We need an electric rebar bending machine for small contractors who bend their own hooks, stirrups and offsets on site. Hand benders stop at thin bar, and sending thick bar out costs them days. It has to take everything from 6 mm up to 32 mm ribbed and 40 mm plain, in lengths up to 12 m, with one person at the machine. A 180 degree hook shouldn't take more than 7 seconds, and the machine has to run back under power to free the bar. I'd like the inside of the bend to be at least four bar diameters across over the whole range.

It lives outdoors in rain, dust and mill scale. Two people must be able to roll it over a slab and through an 850 mm opening. Keep it under 1 m long and under 450 kg with oil and tooling, because it goes up in the site hoist. The bar shouldn't have to be lifted higher than 850 mm. Power is the usual site board: 380 V three-phase, 50 Hz, fused at 16 A. It must stop when the operator lets go, it needs an emergency stop within reach, and opening the service access has to stop it too.

We expect to sell 600 a year. To hit our price it has to leave the works at about 2,300 euros, so no clever electronics and no expensive bought-in drive. How you make it and who supplies it is up to you.

---

## What the thickest bars ask for

A round bar bends plastically at d³/6 times its stress. I take 700 MPa for ribbed bar and 420 MPa for plain bar once they harden, and add 14% for friction at the tools.

- Ribbed 32: 32³/6 × 700 = 3,820 N m, so 4,400 N m at the disc.
- Plain 40: 40³/6 × 420 = 4,480 N m, so 5,100 N m.

A hook in 7 s is 0.45 rad/s. Ribbed 32 then needs 4,400 × 0.45 / 0.87 = 2.3 kW at the motor, just beyond a 2.2 kW one. I take 3 kW and spend the surplus on speed.

The other load is a 12 m plain 40 bar, 1,200 N, resting on a feed roller.

## Where the bending torque closes

A disc on an upright spindle carries the bending pin round a centre tool. A stop pin beside the disc holds the bar's tail. Disc and stop pull against each other with the full torque, so the part that joins them decides the layout.

| Choice | Taken | Alternative | Why it loses |
|---|---|---|---|
| Torque path | Gearbox and socket bars both bolted to the table | Gearbox standing in the frame | Each table corner, 419 mm out, passes 5,100 / (4 × 0.419) = 3.0 kN into a leg 605 mm long, held at both ends. That is 3.0 × 0.605 / 2 = 0.9 kN m in a 45 × 5 angle, about 375 MPa |
| Table | 10 mm steel plate, 47 kg before cutting | 30 mm iron bed | About 128 kg, which takes the machine past 450 kg |
| Reduction | Belts and three spur stages | Belts and two stages | The last wheel grows from 66 to 119 teeth: three times the area, and a case and lid to match |
| Control | Hold-to-run button, angle judged by eye | Angle sensor and controller | The cost aim |

The frame therefore carries the weight and the belts' pull, but not the bending torque. Two 20 mm dowels, 115 mm from the spindle, take the torque from the gearbox lid to the table: 5,100 / 0.23 = 22 kN each, about 25 kN with the stop pin's side thrust.

## From 1,420 rpm to one hook in five seconds

315/90 × 70/17 × 71/19 × 66/14 = 253.9. The disc turns at 5.6 rpm. Lasting torque is 20.2 × 253.9 × 0.87 = 4,460 N m, just over what ribbed 32 needs.

Modules rise with torque: 2.5, 3 and 5. The last mesh carries 5,100 / 0.165 = 31 kN. Its pinion sits close under the lid, so the upper bearings of spindle and slow shaft are roller bearings. They stand above the oil and are greased through nipples.

The disc's hub, 108 mm long, is shrunk onto a 70 mm seat with two keys. The shrink fit also holds it down, so no nut stands in the way of the centre tool.

## Sockets, pins and mandrels

Eight sockets of 40 mm lie on an 86 mm grid; the corner ones are 121.6 mm out. The heaviest set-up is plain 40 round the 77 sleeve, with the 63 sleeve on the bending pin. The tool centres are then 38.5 + 40 + 31.5 = 110 mm apart across the bar, which leaves a lever of √(121.6² − 110²) = 52 mm. The pin takes 4,480 / 0.052 = 86 kN. An estimate of 380 MPa at the socket's mouth, still to be tested, calls for hardened 42CrMo4.

A four-diameter mandrel for 32 bar would be 128 mm. With the bar and a sleeved bending pin it needs 64 + 32 + 31.5 = 127.5 mm, more than the corner socket offers. A bare pin would leave room, but a lever of only 40 mm, so 3,820 / 0.040 = 96 kN on the pin. I therefore stop at a 96 mm sleeve. A 160 mm one for plain 40 sets the tools 80 + 40 + 31.5 = 151.5 mm apart. To keep the 52 mm lever, the corner sockets must move out to √(151.5² + 52²) = 160 mm, with a larger, heavier disc, the socket bars further apart and a longer backstop. Four gearbox screws, the lifting eyes, the oil filler and a grease nipple stand 192 to 200 mm from the spindle, in the way of that disc, and must move out too. A socket bar moved out by the disc's 38 mm reaches 237 + 38 + 35 = 310 mm, over the heads of the parked wheel lock screws, which start at 297 mm, so their threads must move out to 330 mm. The lid for this is still to be worked out: new pads and ribs for the screws, and a sideways passage for the nipple, which now stands straight over its bearing.

## Keeping rain and scale out of the oil

The lid's rim rises to 730 mm, inside a ring under the disc that hangs down to 726 mm. Behind it lie a gutter with two 8 mm drains and the spindle's lip seal. Holes in the floors of the disc's sockets let scale fall through, and the socket bars stand on feet for the same reason.

## Materials and processes at 600 a year

| Pieces | Material | Process, and what it asks of the shape |
|---|---|---|
| Frame | Mild steel S235 angle | Sawn, drilled, welded; end bevels so that welds lie flush |
| Table, plates | S235 | Laser cut; the table's dowel holes reamed later |
| Outer panels, door, electrical box, guard | Steel DC01 | Laser cut, folded where needed, powder coated |
| Gear case, lid, input housing | Cast iron | Sand cast, case and lid with 1.5° draft; seats machined |
| Roller brackets, pulleys, road wheels | Cast iron | Sand cast; only working faces cut |
| Gear wheels, disc | 42CrMo4 | Cast, quenched and tempered, turned; wheels hobbed |
| Spindle, pinion shafts | 42CrMo4 | Turned from bar, seats ground |
| Tool pins | 42CrMo4 | Turned, hardened |
| Socket bars, sleeves, backstop | Steel C45 | Bars milled, sleeves turned, backstop cut from plate |

This volume pays for patterns but not for dies. Casting the wheels with thin webs avoids turning most of a solid blank into chips.

Bought: the brake motor, three A belts, bearings, seals, keys, switchgear, latch, oil and grease fittings, fasteners, and three roller stands.

## Stopping when the hand lets go

Pushing the green button bends and pulling it turns the disc back; a spring returns it to the middle. Neither direction has a holding contact. With the power off, a 30 N m spring brake holds the motor. The red emergency stop sits 49 mm away. It and the door switch are in series, and either drops all three contactors.

## Order of assembly

1. Weld and paint the frame; fit axles and wheels.
2. Shrink the gear wheels onto their shafts, lower the shafts into the case, and close the lid over the upper bearings.
3. Bolt on the input housing and its pulley from below.
4. Bolt table to gearbox, then drill and ream the dowel holes through the table into the lid. Separately drilled holes would not share the load.
5. Bolt in the motor, lower the table onto the frame, and fit the belts.
6. Shrink on the disc; fit the rollers, the wheel lock screws, the wired front panel, the end panel, the belt guard, the door and, last, the back panel.

## Check against the brief

| Target | Verdict |
|---|---|
| Bar from 6 mm | Mandrel met: 24 / 6 = 4 diameters round the thinnest pin. Keeping so thin a bar straight with the backstop is to be tested |
| Ribbed 32 | To be tested: 4,460 against 4,400 N m leaves 1%, less than the doubt in friction and efficiency |
| Plain 40 | To be tested: 114% of lasting torque during the hook, 81% as a root mean square over bend and return |
| Mandrel of four diameters | Missed above 24 mm bar: 3 diameters at 32 mm; at 40 mm, 2.4 round the 96 sleeve with a bare bending pin, or 1.9 round the 77 |
| Hook within 7 s | Met: 180 / 33.6 = 5.4 s |
| Powered return | Met |
| 12 m bars, one person | For bending, to be met by three roller stands, which aren't in the model yet, delivered with each machine and set to its rollers' 771.5 mm. The machine's own rollers are only 736 mm apart, and a 12 m bar bent at its end would tip off them. With stands 3, 6.5 and 10 m from the spindle, the bar's middle, 12 / 2 = 6 m out, lies between supports. Each stand must bear the whole bar, 1,200 N. Missed for laying on the heaviest bar: 600 N at one end takes a crane or a second person. The client must be asked whether his customers have either at hand; if not, a bar lifter must be added |
| 850 mm opening, 1 m length | Met: 756 mm over the wheels, 871 mm over the latch ring |
| Bar no higher than 850 mm | Met: disc at 770 mm, rollers at 771.5 mm, and 830 mm to lift a bent bar over the pins |
| Under 450 kg | Met as drawn: the pieces add up to about 377 kg with oil and tooling. A disc of 2 × (160 + 46) = 412 mm adds 13 kg, and sleeves of 128 and 160 mm another 13 kg: about 403 kg, to be weighed. Three stands of at most 10 kg each, if they ride along, make it 433 kg. The 4% left must still take the longer backstop, the new lid, the second button and any bar lifter, or the stands go up by themselves |
| Rolled by two people | To be tested |
| 380 V, 16 A | 6.8 A running; starting on the site's fuse to be tested |
| Stops on release, by emergency stop and by the door | Provided; run-on angle to be tested |
| Rain, dust and scale | To be tested |
| 2,300 euros | Not costed, which must be done piece by piece before release; served by the welded angle frame, cast wheel blanks, own spur gearbox and plain switchgear |

Trade-offs, and what stays open:

- Bend angle depends on the operator's eye, and the disc is necessarily open. The green button leaves one hand free among the pins, so keeping both hands out of them is missed; a second hold-to-run button, out of the first hand's reach and proof against tying down, must occupy it. Still to be worked out are its place, a circuit that starts the disc only after both buttons have been let go, and room for that circuit's relay, as the rail in the electrical box is full. Whether the disc stops before a released hand gets to the pins is to be tested.
- Plain 40 nearly wedges between the 96 and 63 sleeves (121.6 − 48 − 31.5 = 42 mm of room). Moving the sockets out gives it 160 − 48 − 31.5 = 80.5 mm, but the 160 sleeve with the 77 on the bending pin would then leave only 160 − 80 − 38.5 = 41.5 mm. The instructions must forbid any sleeve above 63 mm on the bending pin.
- I take a stall to double the lasting torque. By estimate it brings the spindle's lower bearing to 43 kN of a 45 kN static rating. That is too close for an estimate: the load must be worked out again from the motor's breakdown torque, which is often more than double. Above 45 kN the bearing must become a 6314, rated 68 kN, in a larger seat and a deeper boss: it is 11 mm thicker, and only 11 mm of iron lies under the present seat.
- The road wheels have no brakes, and loose chocks alone can be kicked away. For work, an M16 screw therefore goes through each wheel of one axle into its axle plate, after a roll of at most 38 mm to bring one of the first wheel's five holes round. The wheels turn separately, so one of the two people who roll the machine then levers the second wheel off the slab with a bar, and the other turns it to its thread. Locked wheels slide at about 377 × 9.81 / 2 × 0.6 = 1,100 N. Each screw then takes 1,100 / 2 × 60 / 37 = 890 N, 28 mm out from the plate, or about 100 MPa. It needs a 24 mm socket spanner, as its head lies 7 mm inside the wheel's rim. For the road, both screws are kept in two threads in the table.
- The disc has to be warmed before it pulls off.

The model that follows doesn't have the outer sockets, the sleeves above 96 mm, the second button or the roller stands. I won't release it without these four.

design.py (build123d, millimetres) builds the pieces and their assembly, and ends with product, the parts list, where each made piece names the folder of its shop programs. Its other words: bodies: what moves as one, the first standing still; joins: how the copies of a body hold; joints: a tree, each at 0 in the pose drawn; flexible: thin and springy; stops: copies that meet at the end of a range; loops: pins that close a linkage; couples: gears, screws, belts and cables; rolls: how it runs on the floor; order: each copy with the way it comes from, and how far; show: about six seconds of the product at work; set: formed after fitting; along: threaded on before the wire is fixed; in_place: wound, tied or threaded where it sits; carries: the load of its use; yearly: how many are made in a year; spec: the ratings, loads, sizes and flows of such a product; turn: leaves its place by turning; drives: what moves each axis; tools: tool points with their payload; harnesses: wires and cables with their ends, holds and runs, cut to length; fills: oil, gas, sand, potting or vacuum in a vessel, not drawn; tolerances: datums, sizes and fits that matter, by piece. Part 1 of 5:

FILE: design.py
"""Electric rebar bender for plain bar to 40 mm and ribbed bar to 32: brake motor, three V-belts, three spur stages, upright spindle and disc."""

from math import acos, atan2, cos, degrees, dist, hypot, pi, prod, radians, sin, sqrt, tan

from build123d import *


def polar(radius, angle, about=(0, 0)):
    """The point at a radius and angle from another."""
    return (about[0] + radius * cos(radians(angle)), about[1] + radius * sin(radians(angle)))


def heading(start, end):
    """The angle at which one point lies from another."""
    return degrees(atan2(end[1] - start[1], end[0] - start[0]))


# ---------------------------------------------------------------- sizes

# Standard parts
CAP_HEADS = {8: (13, 6), 10: (16, 8), 12: (18, 10)}  # ISO 4762: head, key
HEXAGONS = {4: (7, 2.8, 3.2), 6: (10, 4, 5.2), 8: (13, 5.3, 6.8), 10: (16, 6.4, 8.4), 12: (18, 7.5, 10.8),
            16: (24, 10, 14.8)}  # flats, ISO 4017 head, ISO 4032 nut
CLEAR = {4: 4.5, 6: 6.6, 8: 9, 10: 11, 12: 13.5}  # ISO 273
SLUDGE_D, DRAIN_D, FILLER_D = 9.73, 20.96, 26.44  # G1/8, G1/2 and G3/4, ISO 228
THREADS = {4: (0.7, 3.3), 6: (1, 5), 8: (1.25, 6.8), 10: (1.5, 8.5), 12: (1.75, 10.2), 16: (2, 14),
           SLUDGE_D: (0.907, 8.8), DRAIN_D: (1.814, 19), FILLER_D: (1.814, 24.5)}  # pitch, tap drill
DRILL_POINT, TAP_RUN_OUT = 140, 3  # a blind thread is drilled so many pitches deeper
CENTRE_D, CENTRE_PILOT, CENTRE_DEPTH, TAPPED_CENTRE_D = 8.5, 4, 7.5, 14  # centre holes, DIN 332
RELIEF_R, RELIEF_DEPTH, RELIEF_FLOOR, RELIEF_RAMP = 0.8, 0.3, 1.4, 15  # grinding relief DIN 509 E
BEARINGS = {"6206": (30, 62, 16, 40.2), "6307": (35, 80, 21, 49.4), "6308": (40, 90, 23, 56), "6214": (70, 125, 24, 87),
            "NJ308": (40, 90, 23, 57.5), "NJ215": (75, 130, 25, 94)}  # ISO 15: bore, outside, width; the inner ring's outside
RACEWAYS = {"NJ308": (52, 4), "NJ215": (88.5, 5)}  # under the rollers, and the width of the inner ring's rib, which lies below and keeps the outer ring up
GREASE_RING_T, GREASE_RING_DISH, GREASE_RING_LAP = 0.5, 3, 4  # the sheet ring under a roller bearing; it ends so far inside the bearing's outside
KEYS = {25: (8, 7, 4, 3.3, 40), 28: (8, 7, 4, 3.3, 50), 38: (10, 8, 5, 3.3, 32), 48: (14, 9, 5.5, 3.8, 45),
        70: (20, 12, 7.5, 4.9, 100), 80: (22, 14, 9, 5.4, 63)}  # DIN 6885 by shaft: width, height, depth in shaft and hub, length
KEY_ROOT = 0.5  # radius in a keyway's corners, and chamfer of its key
CIRCLIP_GROOVE_D, CIRCLIP_GROOVE_W = 28.6, 1.6  # DIN 471, shaft 30
WASHER_T, WIDE_WASHER_T, LUG_T = 2, 2.5, 1
WELD_NUTS = {8: (14, 6.5), 10: (17, 8)}  # DIN 929: flats, height
SPRING_WASHERS = {8: (8.1, 14.8, 2), 10: (10.2, 18.1, 2.2), 12: (12.2, 21.1, 2.5)}  # DIN 127: bore, outside, thickness
CAP_WASHERS = {8: (8.1, 12.7, 2), 10: (10.2, 16, 2.5), 12: (12.2, 18, 2.5)}  # DIN 7980, for socket screws
TOOTHED_WASHERS = {4: (4.3, 8, 0.5), 6: (6.4, 11, 0.7), 8: (8.4, 15, 0.8)}  # DIN 6798; lock washers are drawn as plain rings

# Table
TABLE_L, TABLE_W, TABLE_T, TABLE_CORNER = 860, 690, 10, 40
TABLE_TOP = 720
TABLE_SCREW_X, TABLE_SCREW_Y = 285, 307
GEARBOX_SCREWS = [*(polar(192, a) for a in (86, 266, 326, 160)), (-75, 262)]
TABLE_DOWELS = [polar(115, heading((0, 0), screw)) for screw in GEARBOX_SCREWS[:2]]  # they take the bending torque, 25 kN each
TABLE_DOWEL_D, TABLE_DOWEL_L, DOWEL_LOBE_W = 20, 40, 52
TABLE_DOWEL_DEPTH = 35  # in the lid. Table and lid are solid there until they are bolted together, and are drilled and reamed as one
EYES = [(-144, -136), (144, 136)]
EYE_TURNS = (40, -25)

# Disc and socket bars
WORK_HEIGHT = 50  # top of disc and bars over the table
SOCKET_D, SOCKET_EDGE = 40, 0.5
DISC_D, DISC_T, DISC_EDGE, DISC_GRID, DISC_TURN = 336, 38, 1.5, 86, 31
DISC_SOCKETS = [(i * DISC_GRID, j * DISC_GRID) for i in (-1, 0, 1) for j in (-1, 0, 1) if i or j]
DISC_HUB_D, DISC_HUB_L, DISC_BORE = 110, 108, 70
DISC_RING, DISC_RING_T = (127, 304), 6  # under the disc: it deepens the sockets, and hangs over the rim of the lid
DISC_SOCKET_DEPTH, DISC_SCALE_HOLE = 41, 32
PULLER_HOLES, PULLER_THREAD = [polar(95, a) for a in (62, 242)], 16
BAR_X, BAR_W, BAR_L = 237, 70, 450
BAR_SOCKETS = [side * y for side in (-1, 1) for y in (56, 116, 176)]
BAR_SCREWS = [(x, y) for x in (-20, 20) for y in (-209, 0, 209)]
BAR_RELIEF, BAR_END_FOOT, BAR_MID_FOOT = 8, 34, 42
BAR_SPAN = BAR_L / 2 - BAR_END_FOOT - BAR_MID_FOOT / 2
BAR_COUNTERBORE_D, BAR_COUNTERBORE = 24, 20

# Feed rollers
ROLLER_X, ROLLER_RISE, ROLLER_D, ROLLER_WALL, ROLLER_L = 368, 34, 35, 3, 478
JOURNAL_D, JOURNAL_L, JOURNAL_PLUG, JOURNAL_BORE = 28, 16, 20, 20
JOURNAL_COLLAR, JOURNAL_BEVEL = 10, 2.5  # the weld fills the bevel behind the collar, clear of bracket and running face, and is dressed flush
BRACKET_Y, BRACKET_L, BRACKET_T, BRACKET_BASE = 252.5, 88, 25, 13
BRACKET_TOWER, BRACKET_H, BRACKET_MOUTH, BRACKET_SCREW = 44, 50, 19, 35
BRACKET_RELIEF, BRACKET_CAST_SEAT, BRACKET_STOCK = 2, 23, 2

# Frame of welded angle
FRAME_X, FRAME_Y = 390, 330  # half sizes
FRAME_BOTTOM, FRAME_TOP = 105, TABLE_TOP - TABLE_T
LEG, RAIL, MOTOR_POST, ANGLE_T, RAIL_HOLE_D = 45, 40, 45, 5, 12
WELD_BEVEL = 3  # the butt welds lie flush under panels and door
AXLE_X, AXLE_D, AXLE_L, SPLIT_PIN_Y, SPLIT_PIN_D = 360, 20, 752, 369, 4
AXLE_PLATE_T, AXLE_PLATE_L, AXLE_PLATE_DROP = 8, 100, 22
WHEEL_D, WHEEL_W, WHEEL_Y, WHEEL_RIM, WHEEL_WEB = 120, 40, 358, 4, 6
WHEEL_BORE, WHEEL_HUB_D, WHEEL_HUB_IN, WHEEL_HUB_OUT = 20.5, 36, 27.5, 5.5
WHEEL_HOLES, WHEEL_HOLE_D, WHEEL_HOLE_R = 5, 20, 37
LOCK_SCREW, LOCK_WAY = (16, 40), 135  # for work it goes through a wheel's hole into a thread in the axle plate, so far round from the frame's end
LOCK_PARKED = [(-311, -30), (-311, 30)]  # threads in the table that keep both screws for the road
WHEEL_SEAM, WHEEL_SEAM_WAY = 0.6, 100  # the seam across the tread: depth, place
AXLE_Z = WHEEL_D / 2

# Panels, door and buttons. The cut edges of all sheet and plate are broken before coating, and are drawn sharp
PANEL_T, PANEL_X, PANEL_Y, PANEL_BOTTOM, PANEL_TOP, PANEL_HOLE_D = 1.2, 383, 323, 110, 708, 10
FLOOR_L, FLOOR_W, FLOOR_T, FLOOR_CORNER = 758, 638, 1.5, 6
FLOOR_TOP = FRAME_BOTTOM + ANGLE_T + FLOOR_T
VENT_X, VENT_Y, VENT_L, VENT_W, VENT_PITCH, VENTS = 178, 220, 60, 6, 20, 12
END_VENT_Z, END_VENT_PITCH, END_VENTS = 390, (100, 60), (4, 3)
LEG_SCREW_INSET, LEG_SCREW_Z = 25, (264, 551)  # as far from either end of a leg
RAIL_SCREW_X, RAIL_SCREW_Z = 235, (138, 686)
DOOR_T, DOOR_DEPTH, DOOR_W, DOOR_H, DOOR_Z, DOOR_GAP = 1.5, 17, 616, 548, 414, 4.2
DOOR_LIP, BOX_LIP, CORNER_GAP = 7, 10, 0.5
DOOR_X = FRAME_X + DOOR_GAP + DOOR_DEPTH  # its outer face
DOOR_SWING, DOOR_SEAL_W, DOOR_SEAL_T = 110, 6, 6
DOOR_SEAL_Y, DOOR_SEAL_Z = (size / 2 - DOOR_LIP + DOOR_SEAL_W / 2 for size in (DOOR_W, DOOR_H))  # from the door's middle
HINGE_D, HINGE_L, HINGE_PIN_D, HINGE_PIN_L, HINGE_Z = 16, 30, 10, 18, (184, 614)
STIFFENER_L, STIFFENER_W, STIFFENER_H, STIFFENER_T = DOOR_W - 2 * DOOR_LIP - 1, 30, 15, 1.5
UPRIGHT_Y, UPRIGHT_L = 235, HINGE_Z[1] - HINGE_Z[0] - STIFFENER_W
STIFFENER_X = DOOR_X - DOOR_T - STIFFENER_H  # its inner face
HINGE_AT = (FRAME_X + HINGE_D / 2, DOOR_W / 2 + HINGE_D / 2)
LATCH_Y, LATCH_Z, LATCH_BARREL = -272, 424, 10
LATCH_SQUARE, LATCH_CAM_T, LATCH_STUB, LATCH_NOSE_R = 4.2, 3, 9.5, 9
LATCH_GRIP = DOOR_X - FRAME_X + ANGLE_T
BUTTON_X, BUTTON_Z, BUTTON_HOLE, BUTTON_STROKE = (255, 304), 617, 22.5, 4  # stop, and run: pushed it bends, pulled it turns back; IEC 60947-5-1 hole of 22

# Door stay: a slotted bar from a lug on the upper stiffener to one under the top cross rail
STAY_W, STAY_T, STAY_SLOT_W, STAY_OVERRUN = 20, 4, 8.4, 8
STAY_LUG_W, STAY_LUG_T, STAY_LUG_REACH = 24, 8, 34
STAY_SCREW_D, STAY_SCREW_L, STAY_SHOULDER_D, STAY_SHOULDER_L = 6, 9, 8, 5  # DIN 923
STAY_Z = FRAME_TOP - LEG - STAY_LUG_T - STAY_SHOULDER_L  # its underside
STAY_PIVOT, STAY_GUIDE = (DOOR_X - DOOR_T - STAY_LUG_REACH, 135), (FRAME_X - STAY_LUG_REACH, 20)
STAY_REACH = dist(STAY_GUIDE, polar(dist(HINGE_AT, STAY_PIVOT), heading(HINGE_AT, STAY_PIVOT) + DOOR_SWING, HINGE_AT))  # with the door wide open
STAY_WAY = heading(STAY_PIVOT, STAY_GUIDE)

# Gear train: module, pinion teeth, and the wheel's teeth, face, web, hub, bore, keys and the height of its middle
FAST = dict(module=2.5, pinion=17, wheel=70, face=30, web=12, hub_d=68, hub_l=40, bore=38, keys=1, z=455)
MIDDLE = dict(module=3, pinion=19, wheel=71, face=40, web=14, hub_d=84, hub_l=50, bore=48, keys=1, z=504)
SLOW = dict(module=5, pinion=14, wheel=66, face=60, web=16, hub_d=130, hub_l=70, bore=80, keys=2, z=573)
PRESSURE_ANGLE, SHIFT, BACKLASH, ROOT_RADIUS = 20, 0.3, 0.04, 0.3  # the last three in modules; pinions shift out, wheels in
PINION_EXTRA = 6  # a pinion is wider than its wheel
MIDDLE_PRESS, SLOW_PRESS, SPINDLE_PRESS = 0.05, 0.08, 0.1  # interference of each shaft's wheel, which shares the torque with its keys; they go on at 200 C
DISC_PRESS = 0.07  # H6/s6, which carries 2800 N m at its loosest: the disc drops on at 180 C, and is drawn off by its two threads
JOURNAL_FIT, SEAT_FIT = 0.01, 0.01  # the ball bearings' inner rings (k6), and all outer rings at the tightest (J7, a push fit)
ROLLER_JOURNAL_FITS = {"NJ215": 0.02, "NJ308": 0.017}  # the middle of m6; they go on warm, and keep 0.02 and 0.01 of their C3 clearance at the tightest
LEAD_IN, BUSH_EDGE, PRESS_LEAD = 1, 0.5, (0.6, 2)  # chamfers; height and length of the taper that starts a seat
WEB_DRAFT, WEB_FILLET, SLING_HOLES, SLING_HOLE_D = 7, 6, 4, 40  # the wheels' webs stay as cast
SPINDLE_FOOT_BEARING, SLOW_BEARING, MIDDLE_BEARING, INPUT_BEARING = "6214", "6308", "6307", "6206"
SPINDLE_TOP_BEARING, SLOW_TOP_BEARING = "NJ215", "NJ308"  # static ratings 156 and 78 kN; a stall gives them 107 and 47
SLOW_WAY, MIDDLE_WAY, INPUT_WAY = 140, 250, 325  # from each shaft to the next


def centres(stage):
    return stage["module"] * (stage["pinion"] + stage["wheel"]) / 2


def hub_span(stage):
    return stage["z"] - stage["hub_l"] / 2, stage["z"] + stage["hub_l"] / 2


def web_span(stage):
    return stage["hub_d"] / 2, round(stage["module"] * (stage["wheel"] / 2 - 5.5))


def pinion_span(stage):
    return stage["z"] - (stage["face"] + PINION_EXTRA) / 2, stage["z"] + (stage["face"] + PINION_EXTRA) / 2


def tip_d(stage, which):
    return stage["module"] * (stage[which] + 2 + 2 * (SHIFT if which == "pinion" else -SHIFT))


def pinion_steps(neck_d, stage):
    """The steps of a shaft for a pinion and for the neck under it, over which the hob runs out."""
    return [(d, top, TURNED) for d, top in zip((neck_d, tip_d(stage, "pinion")), pinion_span(stage))]


def journal(bearing, top):
    return BEARINGS[bearing][0] + ROLLER_JOURNAL_FITS.get(bearing, JOURNAL_FIT), top, GROUND


def meshed(stage, wheel_turn, way):
    """The turn at which a pinion's teeth stand in the gaps of its wheel."""
    return way + 180 + (180 - (wheel_turn - way) * stage["wheel"]) / stage["pinion"]


SPINDLE_AT = (0, 0)
SLOW_AT = polar(centres(SLOW), SLOW_WAY)
MIDDLE_AT = polar(centres(MIDDLE), MIDDLE_WAY, SLOW_AT)
INPUT_AT = polar(centres(FAST), INPUT_WAY, MIDDLE_AT)
SLOW_TURN = meshed(SLOW, DISC_TURN, SLOW_WAY)
MIDDLE_TURN = meshed(MIDDLE, SLOW_TURN, MIDDLE_WAY)
INPUT_TURN = meshed(FAST, MIDDLE_TURN, INPUT_WAY)

# Gear case and lid, heights over the floor
JOINT_Z, GASKET_T = 615, 0.5  # underside of the lid
CASE_TOP = JOINT_Z - GASKET_T
PAN_FLOOR, WELL_FLOOR, SEAT_Z, CASE_BOTTOM = 530, 420, 426, 390  # SEAT_Z: top of the lower bearings
CASE_WALL, FLANGE_W, FLANGE_T, DRAFT, CAST_FILLET, CASE_CORNER = 8, 36, 16, 1.5, 4, 12
PAN = [(SPINDLE_AT, 178), (SLOW_AT, 118), (MIDDLE_AT, 100)]  # the room round the spindle wheel
WELL = [(SPINDLE_AT, 92), *PAN[1:], (INPUT_AT, 78)]  # the deep room round the faster stages
BOSS_WALL, BOSS_FILLET, BOSS_BLEND, END_PLAY = 12, 3, 6, 0.5  # BOSS_BLEND: in the plan, where ribs, bosses and walls meet
LID_T, LID_RIB, LID_PAD_D, LID_BOSS_H, LID_HUB_D = 12, 10, 36, 41, 168
LID_LEDGE, LID_EAR_R = 4, 26  # round the feet of hub and pads
SPIGOT_D, SPIGOT_PLAY, SPIGOT_RIM_D, SPIGOT_TOP = 150, 0.4, 124, TABLE_TOP + 10
SPIGOT_SLOPE = (TABLE_TOP, TABLE_TOP + 4)  # its shoulder sheds scale and rain outward
LID_PADS = [*GEARBOX_SCREWS, *EYES]
RIB_END = (185, 0)  # of the rib that holds the joint shut over the side cover
BOLT_LINE = 22  # from the inside of the wall
LID_SCREWS = [*(polar(r + BOLT_LINE, a, at) for (at, r), angles in zip(PAN, ((250, 292, 337, 24, 64), (88, 142), (190, 232))) for a in angles),
              (-25, 227), (-303, 96), (-185, -138)]  # on the flange's three arcs, then on its straights
DOWELS = [polar(PAN[0][1] + BOLT_LINE, 308), polar(PAN[1][1] + BOLT_LINE, 125, SLOW_AT)]
DOWEL_D, DOWEL_L = 10, 50  # they guide the lid before it meets the bearings
LID_JACKS = [polar(PAN[0][1] + BOLT_LINE, 300), polar(PAN[1][1] + BOLT_LINE, 154, SLOW_AT)]  # threads in which two of the lid's screws lift it off
SPOT_FACE_D, SPOT_FACE_Z = 20, LID_T - 2
PAD_THREAD, HOUSING_THREAD, COVER_THREAD, END_THREAD = (12, 28), (10, 20), (8, 16), (10, 22)  # size, depth
SEAT_SHOULDER, SEAT_ROOM = 5, 1  # a seat's shoulder bears on the outer ring only
SEAT_LEAD_IN, SEAT_POSITION = 2, 0.06
DRAIN_AT, DRAIN_BOSS_D = polar(75, 150, SLOW_AT), 42
COVER_X, COVER_Z, COVER_W, COVER_H, COVER_T, COVER_PAD_W = 196, 559, 124, 68, 10, 134
COVER_WINDOW, COVER_WALL = (76, 36, 11), 30  # width, height, corner; its depth
COVER_SCREWS = [(y, z) for y in (-51, 51) for z in (-22, 22)]
OIL_LEVEL, OIL_LITRES = 601, 16  # at the top of the slow stage's teeth
FILLER_AT, FILLER_PAD_D, FILLER_TAPPED, FILLER_THREAD_L = (-58, 190), 46, 16, 12  # the filler and breather rises from the lid through the table, behind the disc
NECK_D, NECK_BORE, NECK_L, BREATHER_D, BREATHER_H, DIPSTICK_D, DIPSTICK_WET = 32, 20, 22, 36, 12, 5, 16

# Grease for the two roller bearings comes in over the rollers, and pushes the old grease past the sheet rings into the oil
GREASE_D, GREASE_TAPPED, GREASE_THREAD_L, GREASE_BORE = SLUDGE_D, 9, 7, 4  # R1/8 in G1/8
GREASE_WAY, GREASE_Z = 348, JOINT_Z + 31  # the spindle's passage, between bearing and seal, points to the door
GREASE_SPOT_D, GREASE_SPOT_R = 14, 86  # its spot face: size, and distance from the spindle
GREASE_PAD_D = 28  # the slow shaft's passage rises in it to the table, behind the disc
NIPPLE_D, NIPPLE_FLATS, SPINDLE_NIPPLE_L, SLOW_NIPPLE_L = 12, 13, 150, 20  # the nipples' stems

# Spindle
SPINDLE_TOP = TABLE_TOP + WORK_HEIGHT - 2
DISC_SEAT_Z = TABLE_TOP + WORK_HEIGHT - DISC_HUB_L
TOP_BEARING_Z, SPINDLE_SEAL_Z = 616, 650
SPINDLE_SEAL, INPUT_SEAL = (75, 100, 10), (29.9, 52, 10)  # DIN 3760: track, outside, width; the input seals' track lies low in 30 h11, so that the bearings pass it
GUTTER_W, GUTTER_DEPTH, WEEP_D, WEEP_WAYS = 4, 3, 8, (122, 302)  # round the spindle seal, and the holes that drain it
WEEP_Z = SPINDLE_SEAL_Z + SPINDLE_SEAL[2] - GUTTER_DEPTH + WEEP_D / 2 - 0.5

# Input housing and belt drive
HOUSING_D, BARREL_D, HOUSING_FLANGE_D, HOUSING_FLANGE_T, HOUSING_BOLT_R = 80, 78, 128, 12, 52
HOUSING_TOP, HOUSING_BOTTOM, HOUSING_THROAT_D = 419, 226, 46
HOUSING_PAD_D, HOUSING_LIP_D = HOUSING_FLANGE_D + 6, 55  # on the gear case
INPUT_LOWER_Z = 262  # underside of the lower bearing
SLUDGE_Z, SLUDGE_PLUG_L = 252, 8  # the plug that empties the room over the seals
HOUSING_BOLTS = [polar(HOUSING_BOLT_R, a) for a in (0, 90, 180, 270)]
PULLEY_TOP, PULLEY_HUB_D, PULLEY_HUB_L, PULLEY_W, SHAFT_END_L = 220, 56, 61, 50, 60
PULLEY_WEB, PULLEY_WEB_SPAN, PULLEY_HOLE_D = 10, (34, 138), 70
MOTOR_PULLEY_D, INPUT_PULLEY_D = 90, 315  # datum diameters
MOTOR_GROOVE_ANGLE, INPUT_GROOVE_ANGLE = 34, 38
MOTOR_SHAFT_D, INPUT_END_D = 28, 25
INPUT_END_L = 44  # less than the room over the floor panel: the large pulley comes off in place, for new seals
GROOVE_W, GROOVE_RIM, GROOVE_DEPTH, GROOVE_PITCH = 11, 2.75, 13.75, 15  # A and SPA grooves, ISO 4183
GROOVES = [PULLEY_W / 2 + k * GROOVE_PITCH for k in (-1, 0, 1)]
PULLEY_Z = PULLEY_TOP - PULLEY_HUB_L
BELT_CENTRES, BELT_H = 434, 8  # belts A 1500, 1533 at the datum line
END_WASHER_D, END_WASHER_T = 42, 5
PULLEY_RECESS_D, PULLEY_RECESS = END_WASHER_D + 2, PULLEY_W - INPUT_END_L - 1  # for the large pulley's end washer; the shaft ends 1 inside the hub

# Motor, IEC 100L on feet, shaft down, and its slotted plate
MOTOR_Y, MOTOR_HEIGHT, MOTOR_FEET_W, MOTOR_FOOT_T = 200, 100, 200, 14
MOTOR_AT = (INPUT_AT[0] + sqrt(BELT_CENTRES**2 - (MOTOR_Y - INPUT_AT[1]) ** 2), MOTOR_Y)
BELT_WAY = heading(INPUT_AT, MOTOR_AT)
MOTOR_HOLES = [(x, z) for x in (-80, 80) for z in (63, 203)]
MOTOR_BOX_Y, MOTOR_BOX_TOP, MOTOR_BOX_W, MOTOR_LID_Y = -130, 160, 104, -156  # the terminal box: its gland, size and lid
MOTOR_BOX_WALL, MOTOR_BOX_ROOM = 8, 70  # from the gland down to the terminal board
POST_X, MOTOR_PLATE_T, MOTOR_PLATE_H = 90, 8, 210
MOTOR_PLATE_Z = PULLEY_TOP + sum(z for _, z in MOTOR_HOLES) / len(MOTOR_HOLES)
SLACKEN, TAKE_UP = 32, 46  # the motor's travel, short of gear case and leg: the belts' centres close by 25 and open by 38
MOTOR_WINDOW = (110, 90, 20)  # width, height, corner
JACK_L, JACK_OFF = 110, 9  # the screws that push the motor's foot: length, and distance from the plate
JACK_Y = MOTOR_Y + MOTOR_HEIGHT - JACK_OFF
JACK_Z = sorted({PULLEY_TOP + z for _, z in MOTOR_HOLES})

# Tooling, kept in a rack behind the door
# Ribbed 32 bar is bent round the sleeve 96 by the sleeve 63; plain bar over 32 round the 96 by the bare pin, or round the 77 by the 63.
SHANK_D, TOOL_L, POST_D, POST_ROOT, SLEEVE_L, SLEEVE_EDGE = 39.8, 60, 38, 3, 55, 2
CENTRE_PIN_D, SLEEVE_D = (24, 28), (63, 77, 96)
RACK_X, RACK_Y, RACK_W, RACK_L, RACK_T, RACK_LEDGE = 255, 48, 240, 460, 2, 14
RACK_PLACES = [(342, -95), (175, -122), (232, -12), (330, 75), (322, -25), (290, -132)]  # two centre pins, the bending pin, three centre and stop pins
RACK_TOP = FLOOR_TOP + WORK_HEIGHT
TOOL_BORE = POST_D + 0.5
BACKSTOP_T, BACKSTOP_HUB_R, BACKSTOP_NOSE, BACKSTOP_NOSE_R, BACKSTOP_BLEND = 25, 35, (-145, -60), 12, 5
BACKSTOP_LUG_X, BACKSTOP_LUG_W, BACKSTOP_LUG_SPAN = -81, 45, (-20, 76)  # its outer face, width, and ends
BACKSTOP_SCREW_Y, BACKSTOP_SCREW = BAR_SOCKETS[-1] - BAR_SOCKETS[-2], (16, 90)

# Belt guard, on the rack between the tools and the belts
GUARD_AT, GUARD_WAY = (342, 180), 48  # its corner; its long wall runs beside the belts at their tightest
GUARD_L, GUARD_END, GUARD_W, GUARD_H, GUARD_T = 480, 98, 130, 55, 1.5
GUARD_SLOT_W, GUARD_RELIEF, GUARD_FOOT_L, GUARD_FOOT_W, GUARD_BOLT_OUT = 66, 4, 40, 30, 18
GUARD_WALLS = [(polar(-GUARD_L, GUARD_WAY), GUARD_WAY, GUARD_L, 195), ((0, 0), 90, GUARD_END, 65)]  # from the corner: start, way, length, place of the foot
GUARD_HOLES = [polar(GUARD_BOLT_OUT, way - 90, polar(foot, way, start)) for start, way, _, foot in GUARD_WALLS]
GUARD_BOLTS = [(GUARD_AT[0] + x, GUARD_AT[1] + y) for x, y in GUARD_HOLES]

# Electrical box behind the front panel
BOX_X, BOX_Z, BOX_W, BOX_H, BOX_DEPTH, BOX_T = 180, 335, 320, 280, 115, 1.2
BOX_LID_DEPTH, BOX_LID_GAP, BOX_SEAL_T, BOX_SEAL_GAP, BOX_SCREW_Y = 24, 0.5, 6, 4, 104
BOX_LID_W, BOX_LID_H = (size + 2 * (BOX_T + BOX_LID_GAP) for size in (BOX_W, BOX_H))
DIN_W, DIN_H, DIN_T, DIN_L, DIN_SCREW = 35, 7.5, 1, 295, 65  # top-hat rail, IEC 60715
DIN_Y = -FRAME_Y + BOX_T
GLAND_DEPTH, SUPPLY_DEPTH, SUPPLY_RISE = 42, 70, 105  # from the box's back and from its middle
TOP_GLANDS = {"earth": -115, "motor": -35, "buttons": 70, "door": 110}  # from the box's middle
SUPPLY_D, MOTOR_CABLE_D, CONTROL_D, BOND_D = 9.6, 8, 6.2, 4.4  # cables
SUPPLY_Y, SUPPLY_Z = -FRAME_Y + SUPPLY_DEPTH, BOX_Z + SUPPLY_RISE
INLET_Z = 380  # lower than the other glands, so that water runs away from them
SWITCH_L, SWITCH_W, SWITCH_SCREW_X, SWITCH_SCREW = 60, 30, 14, 10
SWITCH_PLATE_L, SWITCH_PLATE_H, SWITCH_PLATE_T = 40, 40, 4  # one carries the door switch, another its tongue
TONGUE_W, TONGUE_T, TONGUE_IN, TONGUE_DROP, TONGUE_PLAY = 13, 2, 22, 10, 2
TONGUE_X, TONGUE_PLATE_TOP = STIFFENER_X + 3, HINGE_Z[1] + (HINGE_L - STIFFENER_W) / 2  # under the door's upper stiffener
SWITCH_Z = TONGUE_PLATE_TOP - SWITCH_SCREW_X - TONGUE_DROP
EARTH_X, EARTH_Z, EARTH_COLLAR = 65, 683, 2  # the frame's earth stud, inside the front top rail
STRAP_Y, STRAP_Z = (-302, -240), 225  # the studs of the end panel's earth strap: on the leg, on the panel
DOOR_STRAP_Y, DOOR_STRAP_Z = 268, 490  # the door's strap hangs from the top cross rail, beside the hinges
TIE_MOUNT_Z, TIE_MOUNT_H = 590, 5  # on the front panel, under the earth stud

# Main switch, which is the motor's breaker too, in its own housing behind the end panel
MAIN_Y, MAIN_Z, MAIN_TURN = -185, 610, 90  # its shaft; from on to off
MAIN_W, MAIN_H, MAIN_DEPTH, MAIN_CORNER, MAIN_WALL, MAIN_FLOOR = 84, 150, 85, 8, 3, 8
MAIN_BLOCK, MAIN_PLATE_W, MAIN_PLATE_T, MAIN_KNOB_D, MAIN_SHAFT_D, MAIN_SHAFT_L, MAIN_HOLE_D = 64, 64, 5, 46, 6, 25, 10
MAIN_SCREWS, MAIN_THREAD = [(x, y) for x in (-24, 24) for y in (-24, 24)], (4, 12)
MAIN_BOTTOM = MAIN_Z + MAIN_W / 2 - MAIN_H
MAIN_GLAND_DEPTH, MAIN_GLAND_PITCH = 42, 40
MAIN_GLAND_X, LINE_Y, LOAD_Y = MAIN_GLAND_DEPTH - FRAME_X, MAIN_Y - MAIN_GLAND_PITCH / 2, MAIN_Y + MAIN_GLAND_PITCH / 2

# Devices on the rail: place from the box's middle, then width, height, depth of the shoulders and of the front, screws in a row, handle
LINE_X, FORWARD_X, REVERSE_X, CONTACTOR = -104, -57, -2, (45, 84, 62, 92, 4)
CONTROL_BREAKER_X, CONTROL_BREAKER = 39, (36, 82, 52, 76, 2, (32, 7, 9))
TRANSFORMER_X, TRANSFORMER = 85, (54, 88, 52, 68, 3)
TERMINAL_X, EARTH_TERMINAL_X, TERMINAL = (116, 122, 128, 134), (-143, -137, -131), (6, 44, 38, 48, 1)
END_STOP_X, END_STOP = 140, (6, 44, 22, 34)  # at the other end the earth terminals clamp the rail

# Shafts and their seats
LOWER_SEATS = [(SPINDLE_AT, SPINDLE_FOOT_BEARING), (SLOW_AT, SLOW_BEARING), (MIDDLE_AT, MIDDLE_BEARING)]
UPPER_SEATS = [(SPINDLE_AT, SPINDLE_TOP_BEARING, TOP_BEARING_Z - JOINT_Z + END_PLAY), (SLOW_AT, SLOW_TOP_BEARING, END_PLAY),
               (MIDDLE_AT, MIDDLE_BEARING, END_PLAY)]  # and the depth beyond the ring's width
SPINDLE_FOOT, SLOW_FOOT, MIDDLE_FOOT = (SEAT_Z - BEARINGS[number][2] for _, number in LOWER_SEATS)
INPUT_SHOULDER_Z = PULLEY_Z + PULLEY_W
INPUT_FOOT = INPUT_SHOULDER_Z - INPUT_END_L
INPUT_UPPER_Z = HOUSING_TOP - BEARINGS[INPUT_BEARING][2]
INPUT_WAIST = (INPUT_LOWER_Z + BEARINGS[INPUT_BEARING][2] + 6, INPUT_UPPER_Z - 6)  # shaft and housing are eased between the bearings
DISC_KEY_Z = (DISC_SEAT_Z + SPINDLE_TOP) / 2
INPUT_KEY_Z, MOTOR_KEY_Z = INPUT_FOOT + INPUT_END_L / 2, PULLEY_TOP - SHAFT_END_L / 2

# Stepped bores: diameter and depth of each step
HOUSING_BORE = [(HOUSING_D, HOUSING_TOP + END_PLAY - CASE_BOTTOM), (HOUSING_LIP_D, SEAT_Z - CASE_BOTTOM)]  # the lip keeps the input bearings down
HUB_RECESS = (DISC_HUB_D + 4, SPIGOT_TOP - SPINDLE_SEAL_Z - SPINDLE_SEAL[2])
WEEP_DEPTH = (LID_HUB_D - HUB_RECESS[0]) / 2 + LID_LEDGE + 1
SEAL_BORE = [SPINDLE_SEAL[1:], (SPINDLE_SEAL[1] - 2 * SEAT_SHOULDER, 18)]
SPIGOT_OUTLINE = [(d / 2, z - JOINT_Z) for d, heights in ((SPIGOT_D - SPIGOT_PLAY, (FRAME_TOP, SPIGOT_SLOPE[0])), (SPIGOT_RIM_D, (SPIGOT_SLOPE[1], SPIGOT_TOP)))
                  for z in heights]  # radius, height in the lid

# Shafts from the foot up: diameter, height of the step's top, and whether it is ground. A wheel's seat ends 1 inside its hub.
GROUND, TURNED = True, False
SPINDLE_STEPS = [journal(SPINDLE_FOOT_BEARING, SEAT_Z), (80, hub_span(SLOW)[0] - 12, TURNED), (95, hub_span(SLOW)[0], TURNED),
                 (SLOW["bore"] + SPINDLE_PRESS, hub_span(SLOW)[1] - 1, GROUND), journal(SPINDLE_TOP_BEARING, DISC_SEAT_Z),
                 (DISC_BORE + DISC_PRESS, SPINDLE_TOP, GROUND)]
SLOW_STEPS = [journal(SLOW_BEARING, hub_span(MIDDLE)[0] + 1), (MIDDLE["bore"] + SLOW_PRESS, hub_span(MIDDLE)[1], GROUND), *pinion_steps(58, SLOW),
              (52, JOINT_Z - GREASE_RING_T, TURNED), journal(SLOW_TOP_BEARING, JOINT_Z + BEARINGS[SLOW_TOP_BEARING][2])]
MIDDLE_STEPS = [journal(MIDDLE_BEARING, hub_span(FAST)[0] + 1), (FAST["bore"] + MIDDLE_PRESS, hub_span(FAST)[1], GROUND), *pinion_steps(46, MIDDLE),
                (46, JOINT_Z, TURNED), journal(MIDDLE_BEARING, JOINT_Z + BEARINGS[MIDDLE_BEARING][2])]
INPUT_STEPS = [(INPUT_END_D - 0.02, INPUT_SHOULDER_Z, GROUND), (INPUT_SEAL[0], INPUT_LOWER_Z - LEAD_IN, GROUND), journal(INPUT_BEARING, INPUT_WAIST[0]),
               (29, INPUT_WAIST[1], TURNED), journal(INPUT_BEARING, HOUSING_TOP), *pinion_steps(37, FAST)]

ON = (Align.CENTER, Align.CENTER, Align.MIN)
UNDER = (Align.CENTER, Align.CENTER, Align.MAX)
SIDES = (-1, 1)
CORNERS = [(-1, -1), (1, -1), (1, 1), (-1, 1)]
PANEL_SCREWS = [(s * x, z) for x, heights in ((FRAME_X - LEG_SCREW_INSET, LEG_SCREW_Z), (RAIL_SCREW_X, RAIL_SCREW_Z)) for s in SIDES for z in heights]
END_PANEL_SCREWS = [(s * (FRAME_Y - LEG_SCREW_INSET), z) for s in SIDES for z in LEG_SCREW_Z]


# ---------------------------------------------------------------- sketches that several pieces share

def half_section(points):
    """A section (radius, z) to revolve about Z."""
    with BuildSketch(Plane.XZ) as section:
        with BuildLine():
            Polyline(*points, close=True)
        make_face()
    return section.sketch


def ring_section(bore, outside, length, edge=BUSH_EDGE):
    """The section of a bush with its four edges broken."""
    a, b = bore / 2, outside / 2
    return half_section([(a + edge, 0), (b - edge, 0), (b, edge), (b, length - edge), (b - edge, length), (a + edge, length), (a, length - edge), (a, edge)])


def shaft_section(start, steps, lead=1):
    """The section of a stepped shaft, from (diameter, height of its top); each step has a lead-in toward the thinner side."""
    points, low = [(0, 0)], 0
    sizes = [0, *(d for d, _ in steps), 0]
    for k, (d, top) in enumerate(steps):
        r, high = d / 2, top - start
        below, above = (min(lead, (d - other) / 4) for other in (sizes[k], sizes[k + 2]))
        points += [(r - below, low), (r, low + below)] if below > 0 else [(r, low)]
        points += [(r, high - above), (r - above, high)] if above > 0 else [(r, high)]
        low = high
    return half_section([*points, (0, low)])


def stepped_bore(*steps, lead_in=LEAD_IN):
    """A bore under z = 0, from the diameter and depth of each step, the widest first."""
    with BuildPart() as bore:
        for d, depth in steps:
            Cylinder(d / 2, depth, align=UNDER)
        Cone(steps[0][0] / 2, steps[0][0] / 2 + lead_in, lead_in, align=UNDER)
    return bore.part


def seat_steps(bearing, extra=0):
    """A bearing's seat, and the room behind it."""
    _, outside, width, _ = BEARINGS[bearing]
    return (outside - SEAT_FIT, width + extra), (outside - 2 * SEAT_SHOULDER, width + extra + SEAT_ROOM)


def drilled(mouth, d, depth):
    """A hole under z = 0 that goes on from the section of its mouth as drilled, and ends in the drill's point."""
    with BuildPart() as hole:
        revolve(half_section([(0, 0), *mouth, (d / 2, -depth), (0, -depth - d / 2 / tan(radians(DRILL_POINT / 2)))]), Axis.Z)
    return hole.part


def tapped_hole(d, depth):
    pitch, core = THREADS[d]
    return drilled([(d / 2, 0), (d / 2, -depth), (core / 2, -depth)], core, depth + TAP_RUN_OUT * pitch)


def centre_hole():
    return drilled([(CENTRE_D / 2, 0), (CENTRE_PILOT / 2, (CENTRE_PILOT - CENTRE_D) / 2 / tan(radians(30)))], CENTRE_PILOT, CENTRE_DEPTH)


def wrapped(circles, grow=0, z=0):
    """The outline stretched round circles (centre, radius), taken anticlockwise."""
    pairs = list(zip(circles, [*circles[1:], circles[0]]))
    ways = [heading(a, b) - degrees(acos((ra - rb) / dist(a, b))) for (a, ra), (b, rb) in pairs]
    with BuildSketch(Plane.XY.offset(z)) as outline:
        with BuildLine():
            for k, ((a, ra), (b, rb)) in enumerate(pairs):
                CenterArc(a, ra + grow, ways[k - 1], (ways[k] - ways[k - 1]) % 360)
                Line(polar(ra + grow, ways[k], a), polar(rb + grow, ways[k], b))
        make_face()
    return outline.sketch


def kinks(outline):
    """The corners of a sketch, without the points at which its edges run smoothly on."""
    def ways(vertex):
        return [edge % end for edge in outline.edges() for end in (0, 1) if (edge @ end - vertex.center()).length < 0.001]

    return [vertex for vertex in outline.vertices() if Vector.cross(*ways(vertex)).length > 0.01]


def tooth_gaps(module, teeth, shift, z=0):
    """The gaps between involute teeth, with the root that the hob leaves; one tooth lies on +X."""
    alpha, pitch_r, rho = radians(PRESSURE_ANGLE), module * teeth / 2, ROOT_RADIUS * module
    clear_r, root_depth = pitch_r + (1.1 + shift) * module, (1.25 - shift) * module

    def hob_half_width(depth):
        return (pi / 4 + BACKLASH / 2) * module - (depth + shift * module) * tan(alpha)

    def cut_by(across, depth, normal):
        """Radius, and angle from the gap's middle, of the point that this point of the hob cuts."""
        reach = depth / tan(normal)
        return hypot(reach, pitch_r - depth), degrees(atan2(reach, pitch_r - depth) - (reach - across) / pitch_r)

    flank_depth = root_depth - rho * (1 - sin(alpha))
    clear_depth = (pitch_r * sin(alpha) - sqrt(clear_r**2 - (pitch_r * cos(alpha)) ** 2)) * sin(alpha)
    land = hob_half_width(flank_depth) - rho * cos(alpha)
    root = [cut_by(land + rho * cos(n), root_depth - rho * (1 - sin(n)), n) for n in map(radians, (90, 45, PRESSURE_ANGLE))]
    flank = [cut_by(hob_half_width(d), d, alpha) for d in (flank_depth + (clear_depth - flank_depth) * k / 4 for k in range(5))]
    with BuildSketch() as gap:
        with BuildLine():
            for side in SIDES:
                ThreePointArc(*(polar(r, side * a) for r, a in root))
                Spline(*(polar(r, side * a) for r, a in flank))
            for r, a in (root[0], flank[-1]):
                CenterArc((0, 0), r, -a, 2 * a)
        make_face()
    with BuildSketch(Plane.XY.offset(z)) as gaps:
        with PolarLocations(0, teeth, 180 / teeth):
            add(gap.sketch)
    return gaps.sketch


def key_floor(d, z, turn=0):
    """The floor of a DIN 6885 seat in a shaft along Z, centred at z."""
    width, _, depth, _, length = KEYS[d]
    floor = Plane((*polar(d / 2 - depth, turn), z), x_dir=(0, 0, 1), z_dir=(*polar(1, turn), 0))
    with BuildSketch(floor) as seat:
        SlotOverall(length, width)
    return seat.sketch


def key_seat(d, z, turn=0):
    with BuildPart() as seat:
        extrude(key_floor(d, z, turn), KEYS[d][1])
        fillet(seat.faces().sort_by(Axis((0, 0, 0), polar(1, turn)))[0].edges(), KEY_ROOT)
    return seat.part


def keyed_bore(d, length, keys=1):
    """A hub's bore from z = 0 up, with a lead-in at each end and its DIN 6885 keyways, the first on +X."""
    width, _, _, depth, _ = KEYS[d]
    with BuildPart() as bore:
        revolve(half_section([(0, 0), (d / 2 + LEAD_IN, 0), (d / 2, LEAD_IN), (d / 2, length - LEAD_IN), (d / 2 + LEAD_IN, length), (0, length)]), Axis.Z)
        with BuildSketch(), PolarLocations(0, keys):
            RectangleRounded(d / 2 + depth, width, KEY_ROOT, align=(Align.MIN, Align.CENTER))
        extrude(amount=length)
    return bore.part


def circles_at(piece, z):
    """The round edges at a height, the smallest first."""
    return piece.edges().filter_by(GeomType.CIRCLE).filter_by_position(Axis.Z, z - 0.01, z + 0.01).sort_by(SortBy.RADIUS)


def angle_section(size, plane=Plane.XY):
    """Rolled equal angle with its heel at the origin, without the radii of root and toes"""
    with BuildSketch(plane) as section:
        Polygon((0, 0), (size, 0), (size, ANGLE_T), (ANGLE_T, ANGLE_T), (ANGLE_T, size), (0, size), align=None)
    return section.sketch


def angle_rail(size, plane, half_length):
    """Along X, with its outer face on y = 0; it is butt-welded between two legs."""
    with BuildPart() as rail:
        extrude(angle_section(size, plane), half_length, both=True)
        chamfer(rail.edges().filter_by(Axis.Z).group_by(Axis.Y)[0], WELD_BEVEL)
    return rail.part


def channel_section(width, depth, t, plane, lip=0):
    """Sheet folded up at both sides, and in again by lip, at an inside radius of one thickness."""
    with BuildSketch(plane) as section:
        RectangleRounded(width, depth if lip else 2 * depth, 2 * t, align=(Align.CENTER, Align.MIN))
        offset(amount=-t, mode=Mode.SUBTRACT)
        with Locations((0, depth - t if lip else depth)):
            Rectangle(width - 2 * lip, depth, align=(Align.CENTER, Align.MIN), mode=Mode.SUBTRACT)
    return section.sketch


def tray(length, width, depth, t, lip=0):
    """A sheet on z = 0 with four edges folded up, relieved at the corners; a seal bears on its lips."""
    relief = 2 * t + CORNER_GAP
    short = max(relief, lip + CORNER_GAP)  # the last two bends end between the lips
    with BuildPart() as sheet:
        extrude(channel_section(length, depth, t, Plane.XZ, lip), width / 2 - relief, both=True)
        extrude(channel_section(width, depth, t, Plane.YZ, lip), length / 2 - short, both=True)
        with Locations((0, 0, relief)), GridLocations(0, width - t, 1, 2):  # these walls run on and close the corners
            Box(length - 2 * (t + CORNER_GAP), t, depth - relief - (relief if lip else 0), align=ON)
    return sheet.part


# ---------------------------------------------------------------- frame and wheels

def drilled_leg(*faces):
    """With holes for a panel in each of these faces."""
    with BuildPart() as leg:
        extrude(angle_section(LEG), FRAME_TOP - FRAME_BOTTOM)
        with Locations(*faces), Locations(*[(LEG_SCREW_INSET, z - FRAME_BOTTOM) for z in LEG_SCREW_Z]):
            Hole(CLEAR[8] / 2)
    return leg.part


def make_leg():
    return drilled_leg(Plane.XZ, Plane.YZ)


def make_door_leg():
    """The door's seal bears on its plain face."""
    return drilled_leg(Plane.XZ)


def make_top_rail():
    """Along X, heel up and to the front."""
    with BuildPart() as rail:
        add(angle_rail(RAIL, Plane((0, 0, 0), x_dir=(0, 1, 0), z_dir=(-1, 0, 0)), FRAME_X - LEG))
        with Locations(Plane.XZ), Locations(*[(s * RAIL_SCREW_X, RAIL_SCREW_Z[1] - FRAME_TOP) for s in SIDES]):
            Hole(CLEAR[8] / 2)
        with Locations(*[(s * TABLE_SCREW_X, FRAME_Y - TABLE_SCREW_Y) for s in SIDES]):
            Hole(RAIL_HOLE_D / 2)
    return rail.part


def make_bottom_rail():
    with BuildPart() as rail:
        add(angle_rail(LEG, Plane.YZ, FRAME_X - LEG))
        with Locations(Plane.XZ), Locations(*[(s * RAIL_SCREW_X, RAIL_SCREW_Z[0] - FRAME_BOTTOM) for s in SIDES]):
            Hole(CLEAR[8] / 2)
    return rail.part


def make_cross_rail():
    return angle_rail(LEG, Plane.YZ, FRAME_Y - LEG)


def make_axle_plate():
    """About the axle; +X points to the end of the frame."""
    top, end = FRAME_BOTTOM - AXLE_Z, FRAME_X - AXLE_X
    with BuildPart() as plate:
        with BuildSketch() as outline:
            Polygon((end, top), (end - AXLE_PLATE_L, top), (-AXLE_D / 2, -AXLE_PLATE_DROP), (end, -AXLE_PLATE_DROP), align=None)
            fillet(outline.vertices().group_by(Axis.Y)[0], 20)
            Circle(AXLE_D / 2 + 0.15, mode=Mode.SUBTRACT)
            with Locations(polar(WHEEL_HOLE_R, LOCK_WAY)):
                Circle(LOCK_SCREW[0] / 2, mode=Mode.SUBTRACT)
        extrude(amount=AXLE_PLATE_T / 2, both=True)
    return plate.part


def make_axle():
    with BuildPart() as axle:
        Cylinder(AXLE_D / 2, AXLE_L)
        chamfer(axle.edges().filter_by(GeomType.CIRCLE), LEAD_IN)
        with Locations(Plane.YZ), Locations(*[(0, s * SPLIT_PIN_Y) for s in SIDES]):
            Hole(SPLIT_PIN_D / 2)
    return axle.part


def wheel_casting(stock=0):
    """Parted at the web; +Z is outward. The hub is cast longer by stock."""
    tread, hub, web, half = WHEEL_D / 2, WHEEL_HUB_D / 2, WHEEL_WEB / 2, WHEEL_W / 2
    edge, inner, outer = tread - half * tan(radians(DRAFT)), -WHEEL_HUB_IN - stock, WHEEL_HUB_OUT + stock
    rim = edge - WHEEL_RIM
    with BuildPart() as wheel:
        revolve(half_section([(0, inner), (hub - 1, inner), (hub, -web), (rim - 0.6, -web), (rim, -half), (edge, -half), (tread, 0),
                              (edge, half), (rim, half), (rim - 0.6, web), (hub + 2.5, web), (hub - stock, outer), (0, outer)]), Axis.Z)
        fillet(circles_at(wheel, web) + circles_at(wheel, -web), BOSS_FILLET)
        with PolarLocations(WHEEL_HOLE_R, WHEEL_HOLES):
            add(web_hole(WHEEL_HOLE_D, WHEEL_WEB), mode=Mode.SUBTRACT)
        with BuildSketch(mode=Mode.PRIVATE) as seam, PolarLocations(tread, 1, WHEEL_SEAM_WAY):
            RegularPolygon(WHEEL_SEAM, 4)
        for side in SIDES:
            extrude(seam.sketch, half + 1, (*polar(edge - tread, WHEEL_SEAM_WAY), side * half), mode=Mode.SUBTRACT)
    return wheel.part


def make_wheel():
    with BuildPart() as wheel:
        add(wheel_casting())
        Hole(WHEEL_BORE / 2)
    return wheel.part


def make_motor_post():
    """Stands between the back rails; the screws that tension the belts run in nuts welded to it"""
    foot = FRAME_BOTTOM + ANGLE_T
    with BuildPart() as post:
        extrude(angle_section(MOTOR_POST), FRAME_TOP - ANGLE_T - foot)
        with Locations(Plane.YZ), Locations(*[(FRAME_Y - ANGLE_T - JACK_Y, z - foot) for z in JACK_Z]):
            Hole(CLEAR[10] / 2)
    return post.part


def make_motor_plate():
    """IEC 100L base, slotted to tension the belts"""
    with BuildPart() as plate:
        with BuildSketch():
            Rectangle(FRAME_X - ANGLE_T - POST_X, MOTOR_PLATE_H, align=(Align.MIN, Align.CENTER))
            with Locations(*[(round(MOTOR_AT[0]) - POST_X + x + (TAKE_UP - SLACKEN) / 2, PULLEY_TOP + z - MOTOR_PLATE_Z) for x, z in MOTOR_HOLES]):
                SlotCenterToCenter(SLACKEN + TAKE_UP, CLEAR[10], mode=Mode.SUBTRACT)
            with Locations((round(MOTOR_AT[0]) - POST_X, 0)):
                RectangleRounded(*MOTOR_WINDOW, mode=Mode.SUBTRACT)
        extrude(amount=MOTOR_PLATE_T)
    return plate.part


def make_switch_bracket():
    with BuildPart() as bracket:
        Box(SWITCH_PLATE_L, SWITCH_PLATE_H, SWITCH_PLATE_T, align=(Align.MAX, Align.CENTER, Align.MIN))
        with Locations(*[(-SWITCH_SCREW_X, s * SWITCH_SCREW) for s in SIDES]):
            Hole(4 / 2)
    return bracket.part

def make_floor_panel():
    """Guards the belts from below; its slots let the motor's air in and water out"""
    with BuildPart() as floor:
        with BuildSketch():
            RectangleRounded(FLOOR_L, FLOOR_W, FLOOR_CORNER)
            with Locations((POST_X - ANGLE_T / 2, FLOOR_W / 2)):  # notch for the motor post
                SlotOverall(2 * MOTOR_POST, 2 * ANGLE_T, rotation=90, mode=Mode.SUBTRACT)
            with GridLocations(2 * VENT_X, 2 * VENT_Y, 2, 2), GridLocations(VENT_PITCH, 0, VENTS, 1):
                SlotOverall(VENT_L, VENT_W, rotation=90, mode=Mode.SUBTRACT)
        extrude(amount=FLOOR_T)
    return floor.part


def make_tool_rack():
    """A channel, welded legs down on the floor panel. It is cut away behind the guard, where the belts run and come off."""
    inner, back, slope = RACK_X - RACK_W / 2, RACK_Y + RACK_L / 2, tan(radians(GUARD_WAY))
    leg_end = GUARD_AT[1] - (GUARD_AT[0] - inner - RACK_LEDGE) * slope
    with BuildPart() as rack:
        extrude(channel_section(RACK_W, WORK_HEIGHT, RACK_T, Plane.XZ), RACK_L / 2, both=True)
        with BuildSketch():
            Polygon(*[(RACK_X - x, y - RACK_Y) for x, y in ((inner, back), (GUARD_AT[0], back), GUARD_AT, (inner + RACK_LEDGE, leg_end), (inner, leg_end))], align=None)
        extrude(amount=WORK_HEIGHT, mode=Mode.SUBTRACT)
        for points, d in ((RACK_PLACES, SOCKET_D + 0.5), (GUARD_BOLTS, CLEAR[8])):
            with Locations(*[(RACK_X - x, y - RACK_Y) for x, y in points]):
                Hole(d / 2)
    return rack.part


def guard_top():
    """About the guard's corner, with an open slot in which the motor pulley's hub travels."""
    far = GUARD_WALLS[0][0]
    back = (GUARD_END / tan(radians(GUARD_WAY)) - GUARD_W / sin(radians(GUARD_WAY)), GUARD_END)
    with BuildSketch() as top:
        Polygon(far, (0, 0), (0, GUARD_END), back, polar(GUARD_W, GUARD_WAY + 90, far), align=None)
        with Locations((round(MOTOR_AT[0]) + TAKE_UP + GUARD_SLOT_W / 2 - GUARD_AT[0], MOTOR_Y - GUARD_AT[1])):
            SlotOverall(GUARD_L, GUARD_SLOT_W, align=(Align.MAX, Align.CENTER), mode=Mode.SUBTRACT)
        fillet(kinks(top), GUARD_RELIEF - 1)
    return top.sketch


def guard_wall(length, foot):
    """Along X, folded down from the top at z = 0, with a foot folded out toward -Y."""
    t = GUARD_T
    with BuildPart() as wall:
        with BuildSketch(Plane.YZ.offset(GUARD_RELIEF)) as section:
            Polygon((0, 0), (-2 * t, 0), (-2 * t, t - GUARD_H), (-GUARD_FOOT_W, t - GUARD_H), (-GUARD_FOOT_W, -GUARD_H), (-t, -GUARD_H), (-t, -t), (t, -t), (t, 0), align=None)
            for radius, corners in ((2 * t, ((-2 * t, 0), (-t, -GUARD_H))), (t, ((-t, -t), (-2 * t, t - GUARD_H)))):
                fillet([section.vertices().sort_by_distance(corner)[0] for corner in corners], radius)
        extrude(amount=length - 2 * GUARD_RELIEF)
        with Locations((foot, 0, 2 * t - GUARD_H)), GridLocations(length + GUARD_FOOT_L, 0, 2, 1):
            Box(length, 2 * GUARD_FOOT_W, 2 * t, align=UNDER, mode=Mode.SUBTRACT)
    return wall.part


def make_belt_guard():
    """Keeps a hand at the tools off belts and pulleys; it draws out through the door"""
    with BuildPart() as guard:
        extrude(guard_top(), -GUARD_T)
        for start, way, *wall in GUARD_WALLS:
            with Locations(at(start, 0, way)):
                add(guard_wall(*wall))
        with Locations(*GUARD_HOLES):
            Hole(PANEL_HOLE_D / 2)
    return guard.part


# ---------------------------------------------------------------- panels and door

def panel_outline(half_width, screws):
    """A flat panel, from the middle of its lower edge."""
    with BuildSketch() as outline:
        RectangleRounded(2 * half_width, PANEL_TOP - PANEL_BOTTOM, 2, align=(Align.CENTER, Align.MIN))
        with Locations(*[(x, z - PANEL_BOTTOM) for x, z in screws]):
            Circle(PANEL_HOLE_D / 2, mode=Mode.SUBTRACT)
    return outline.sketch
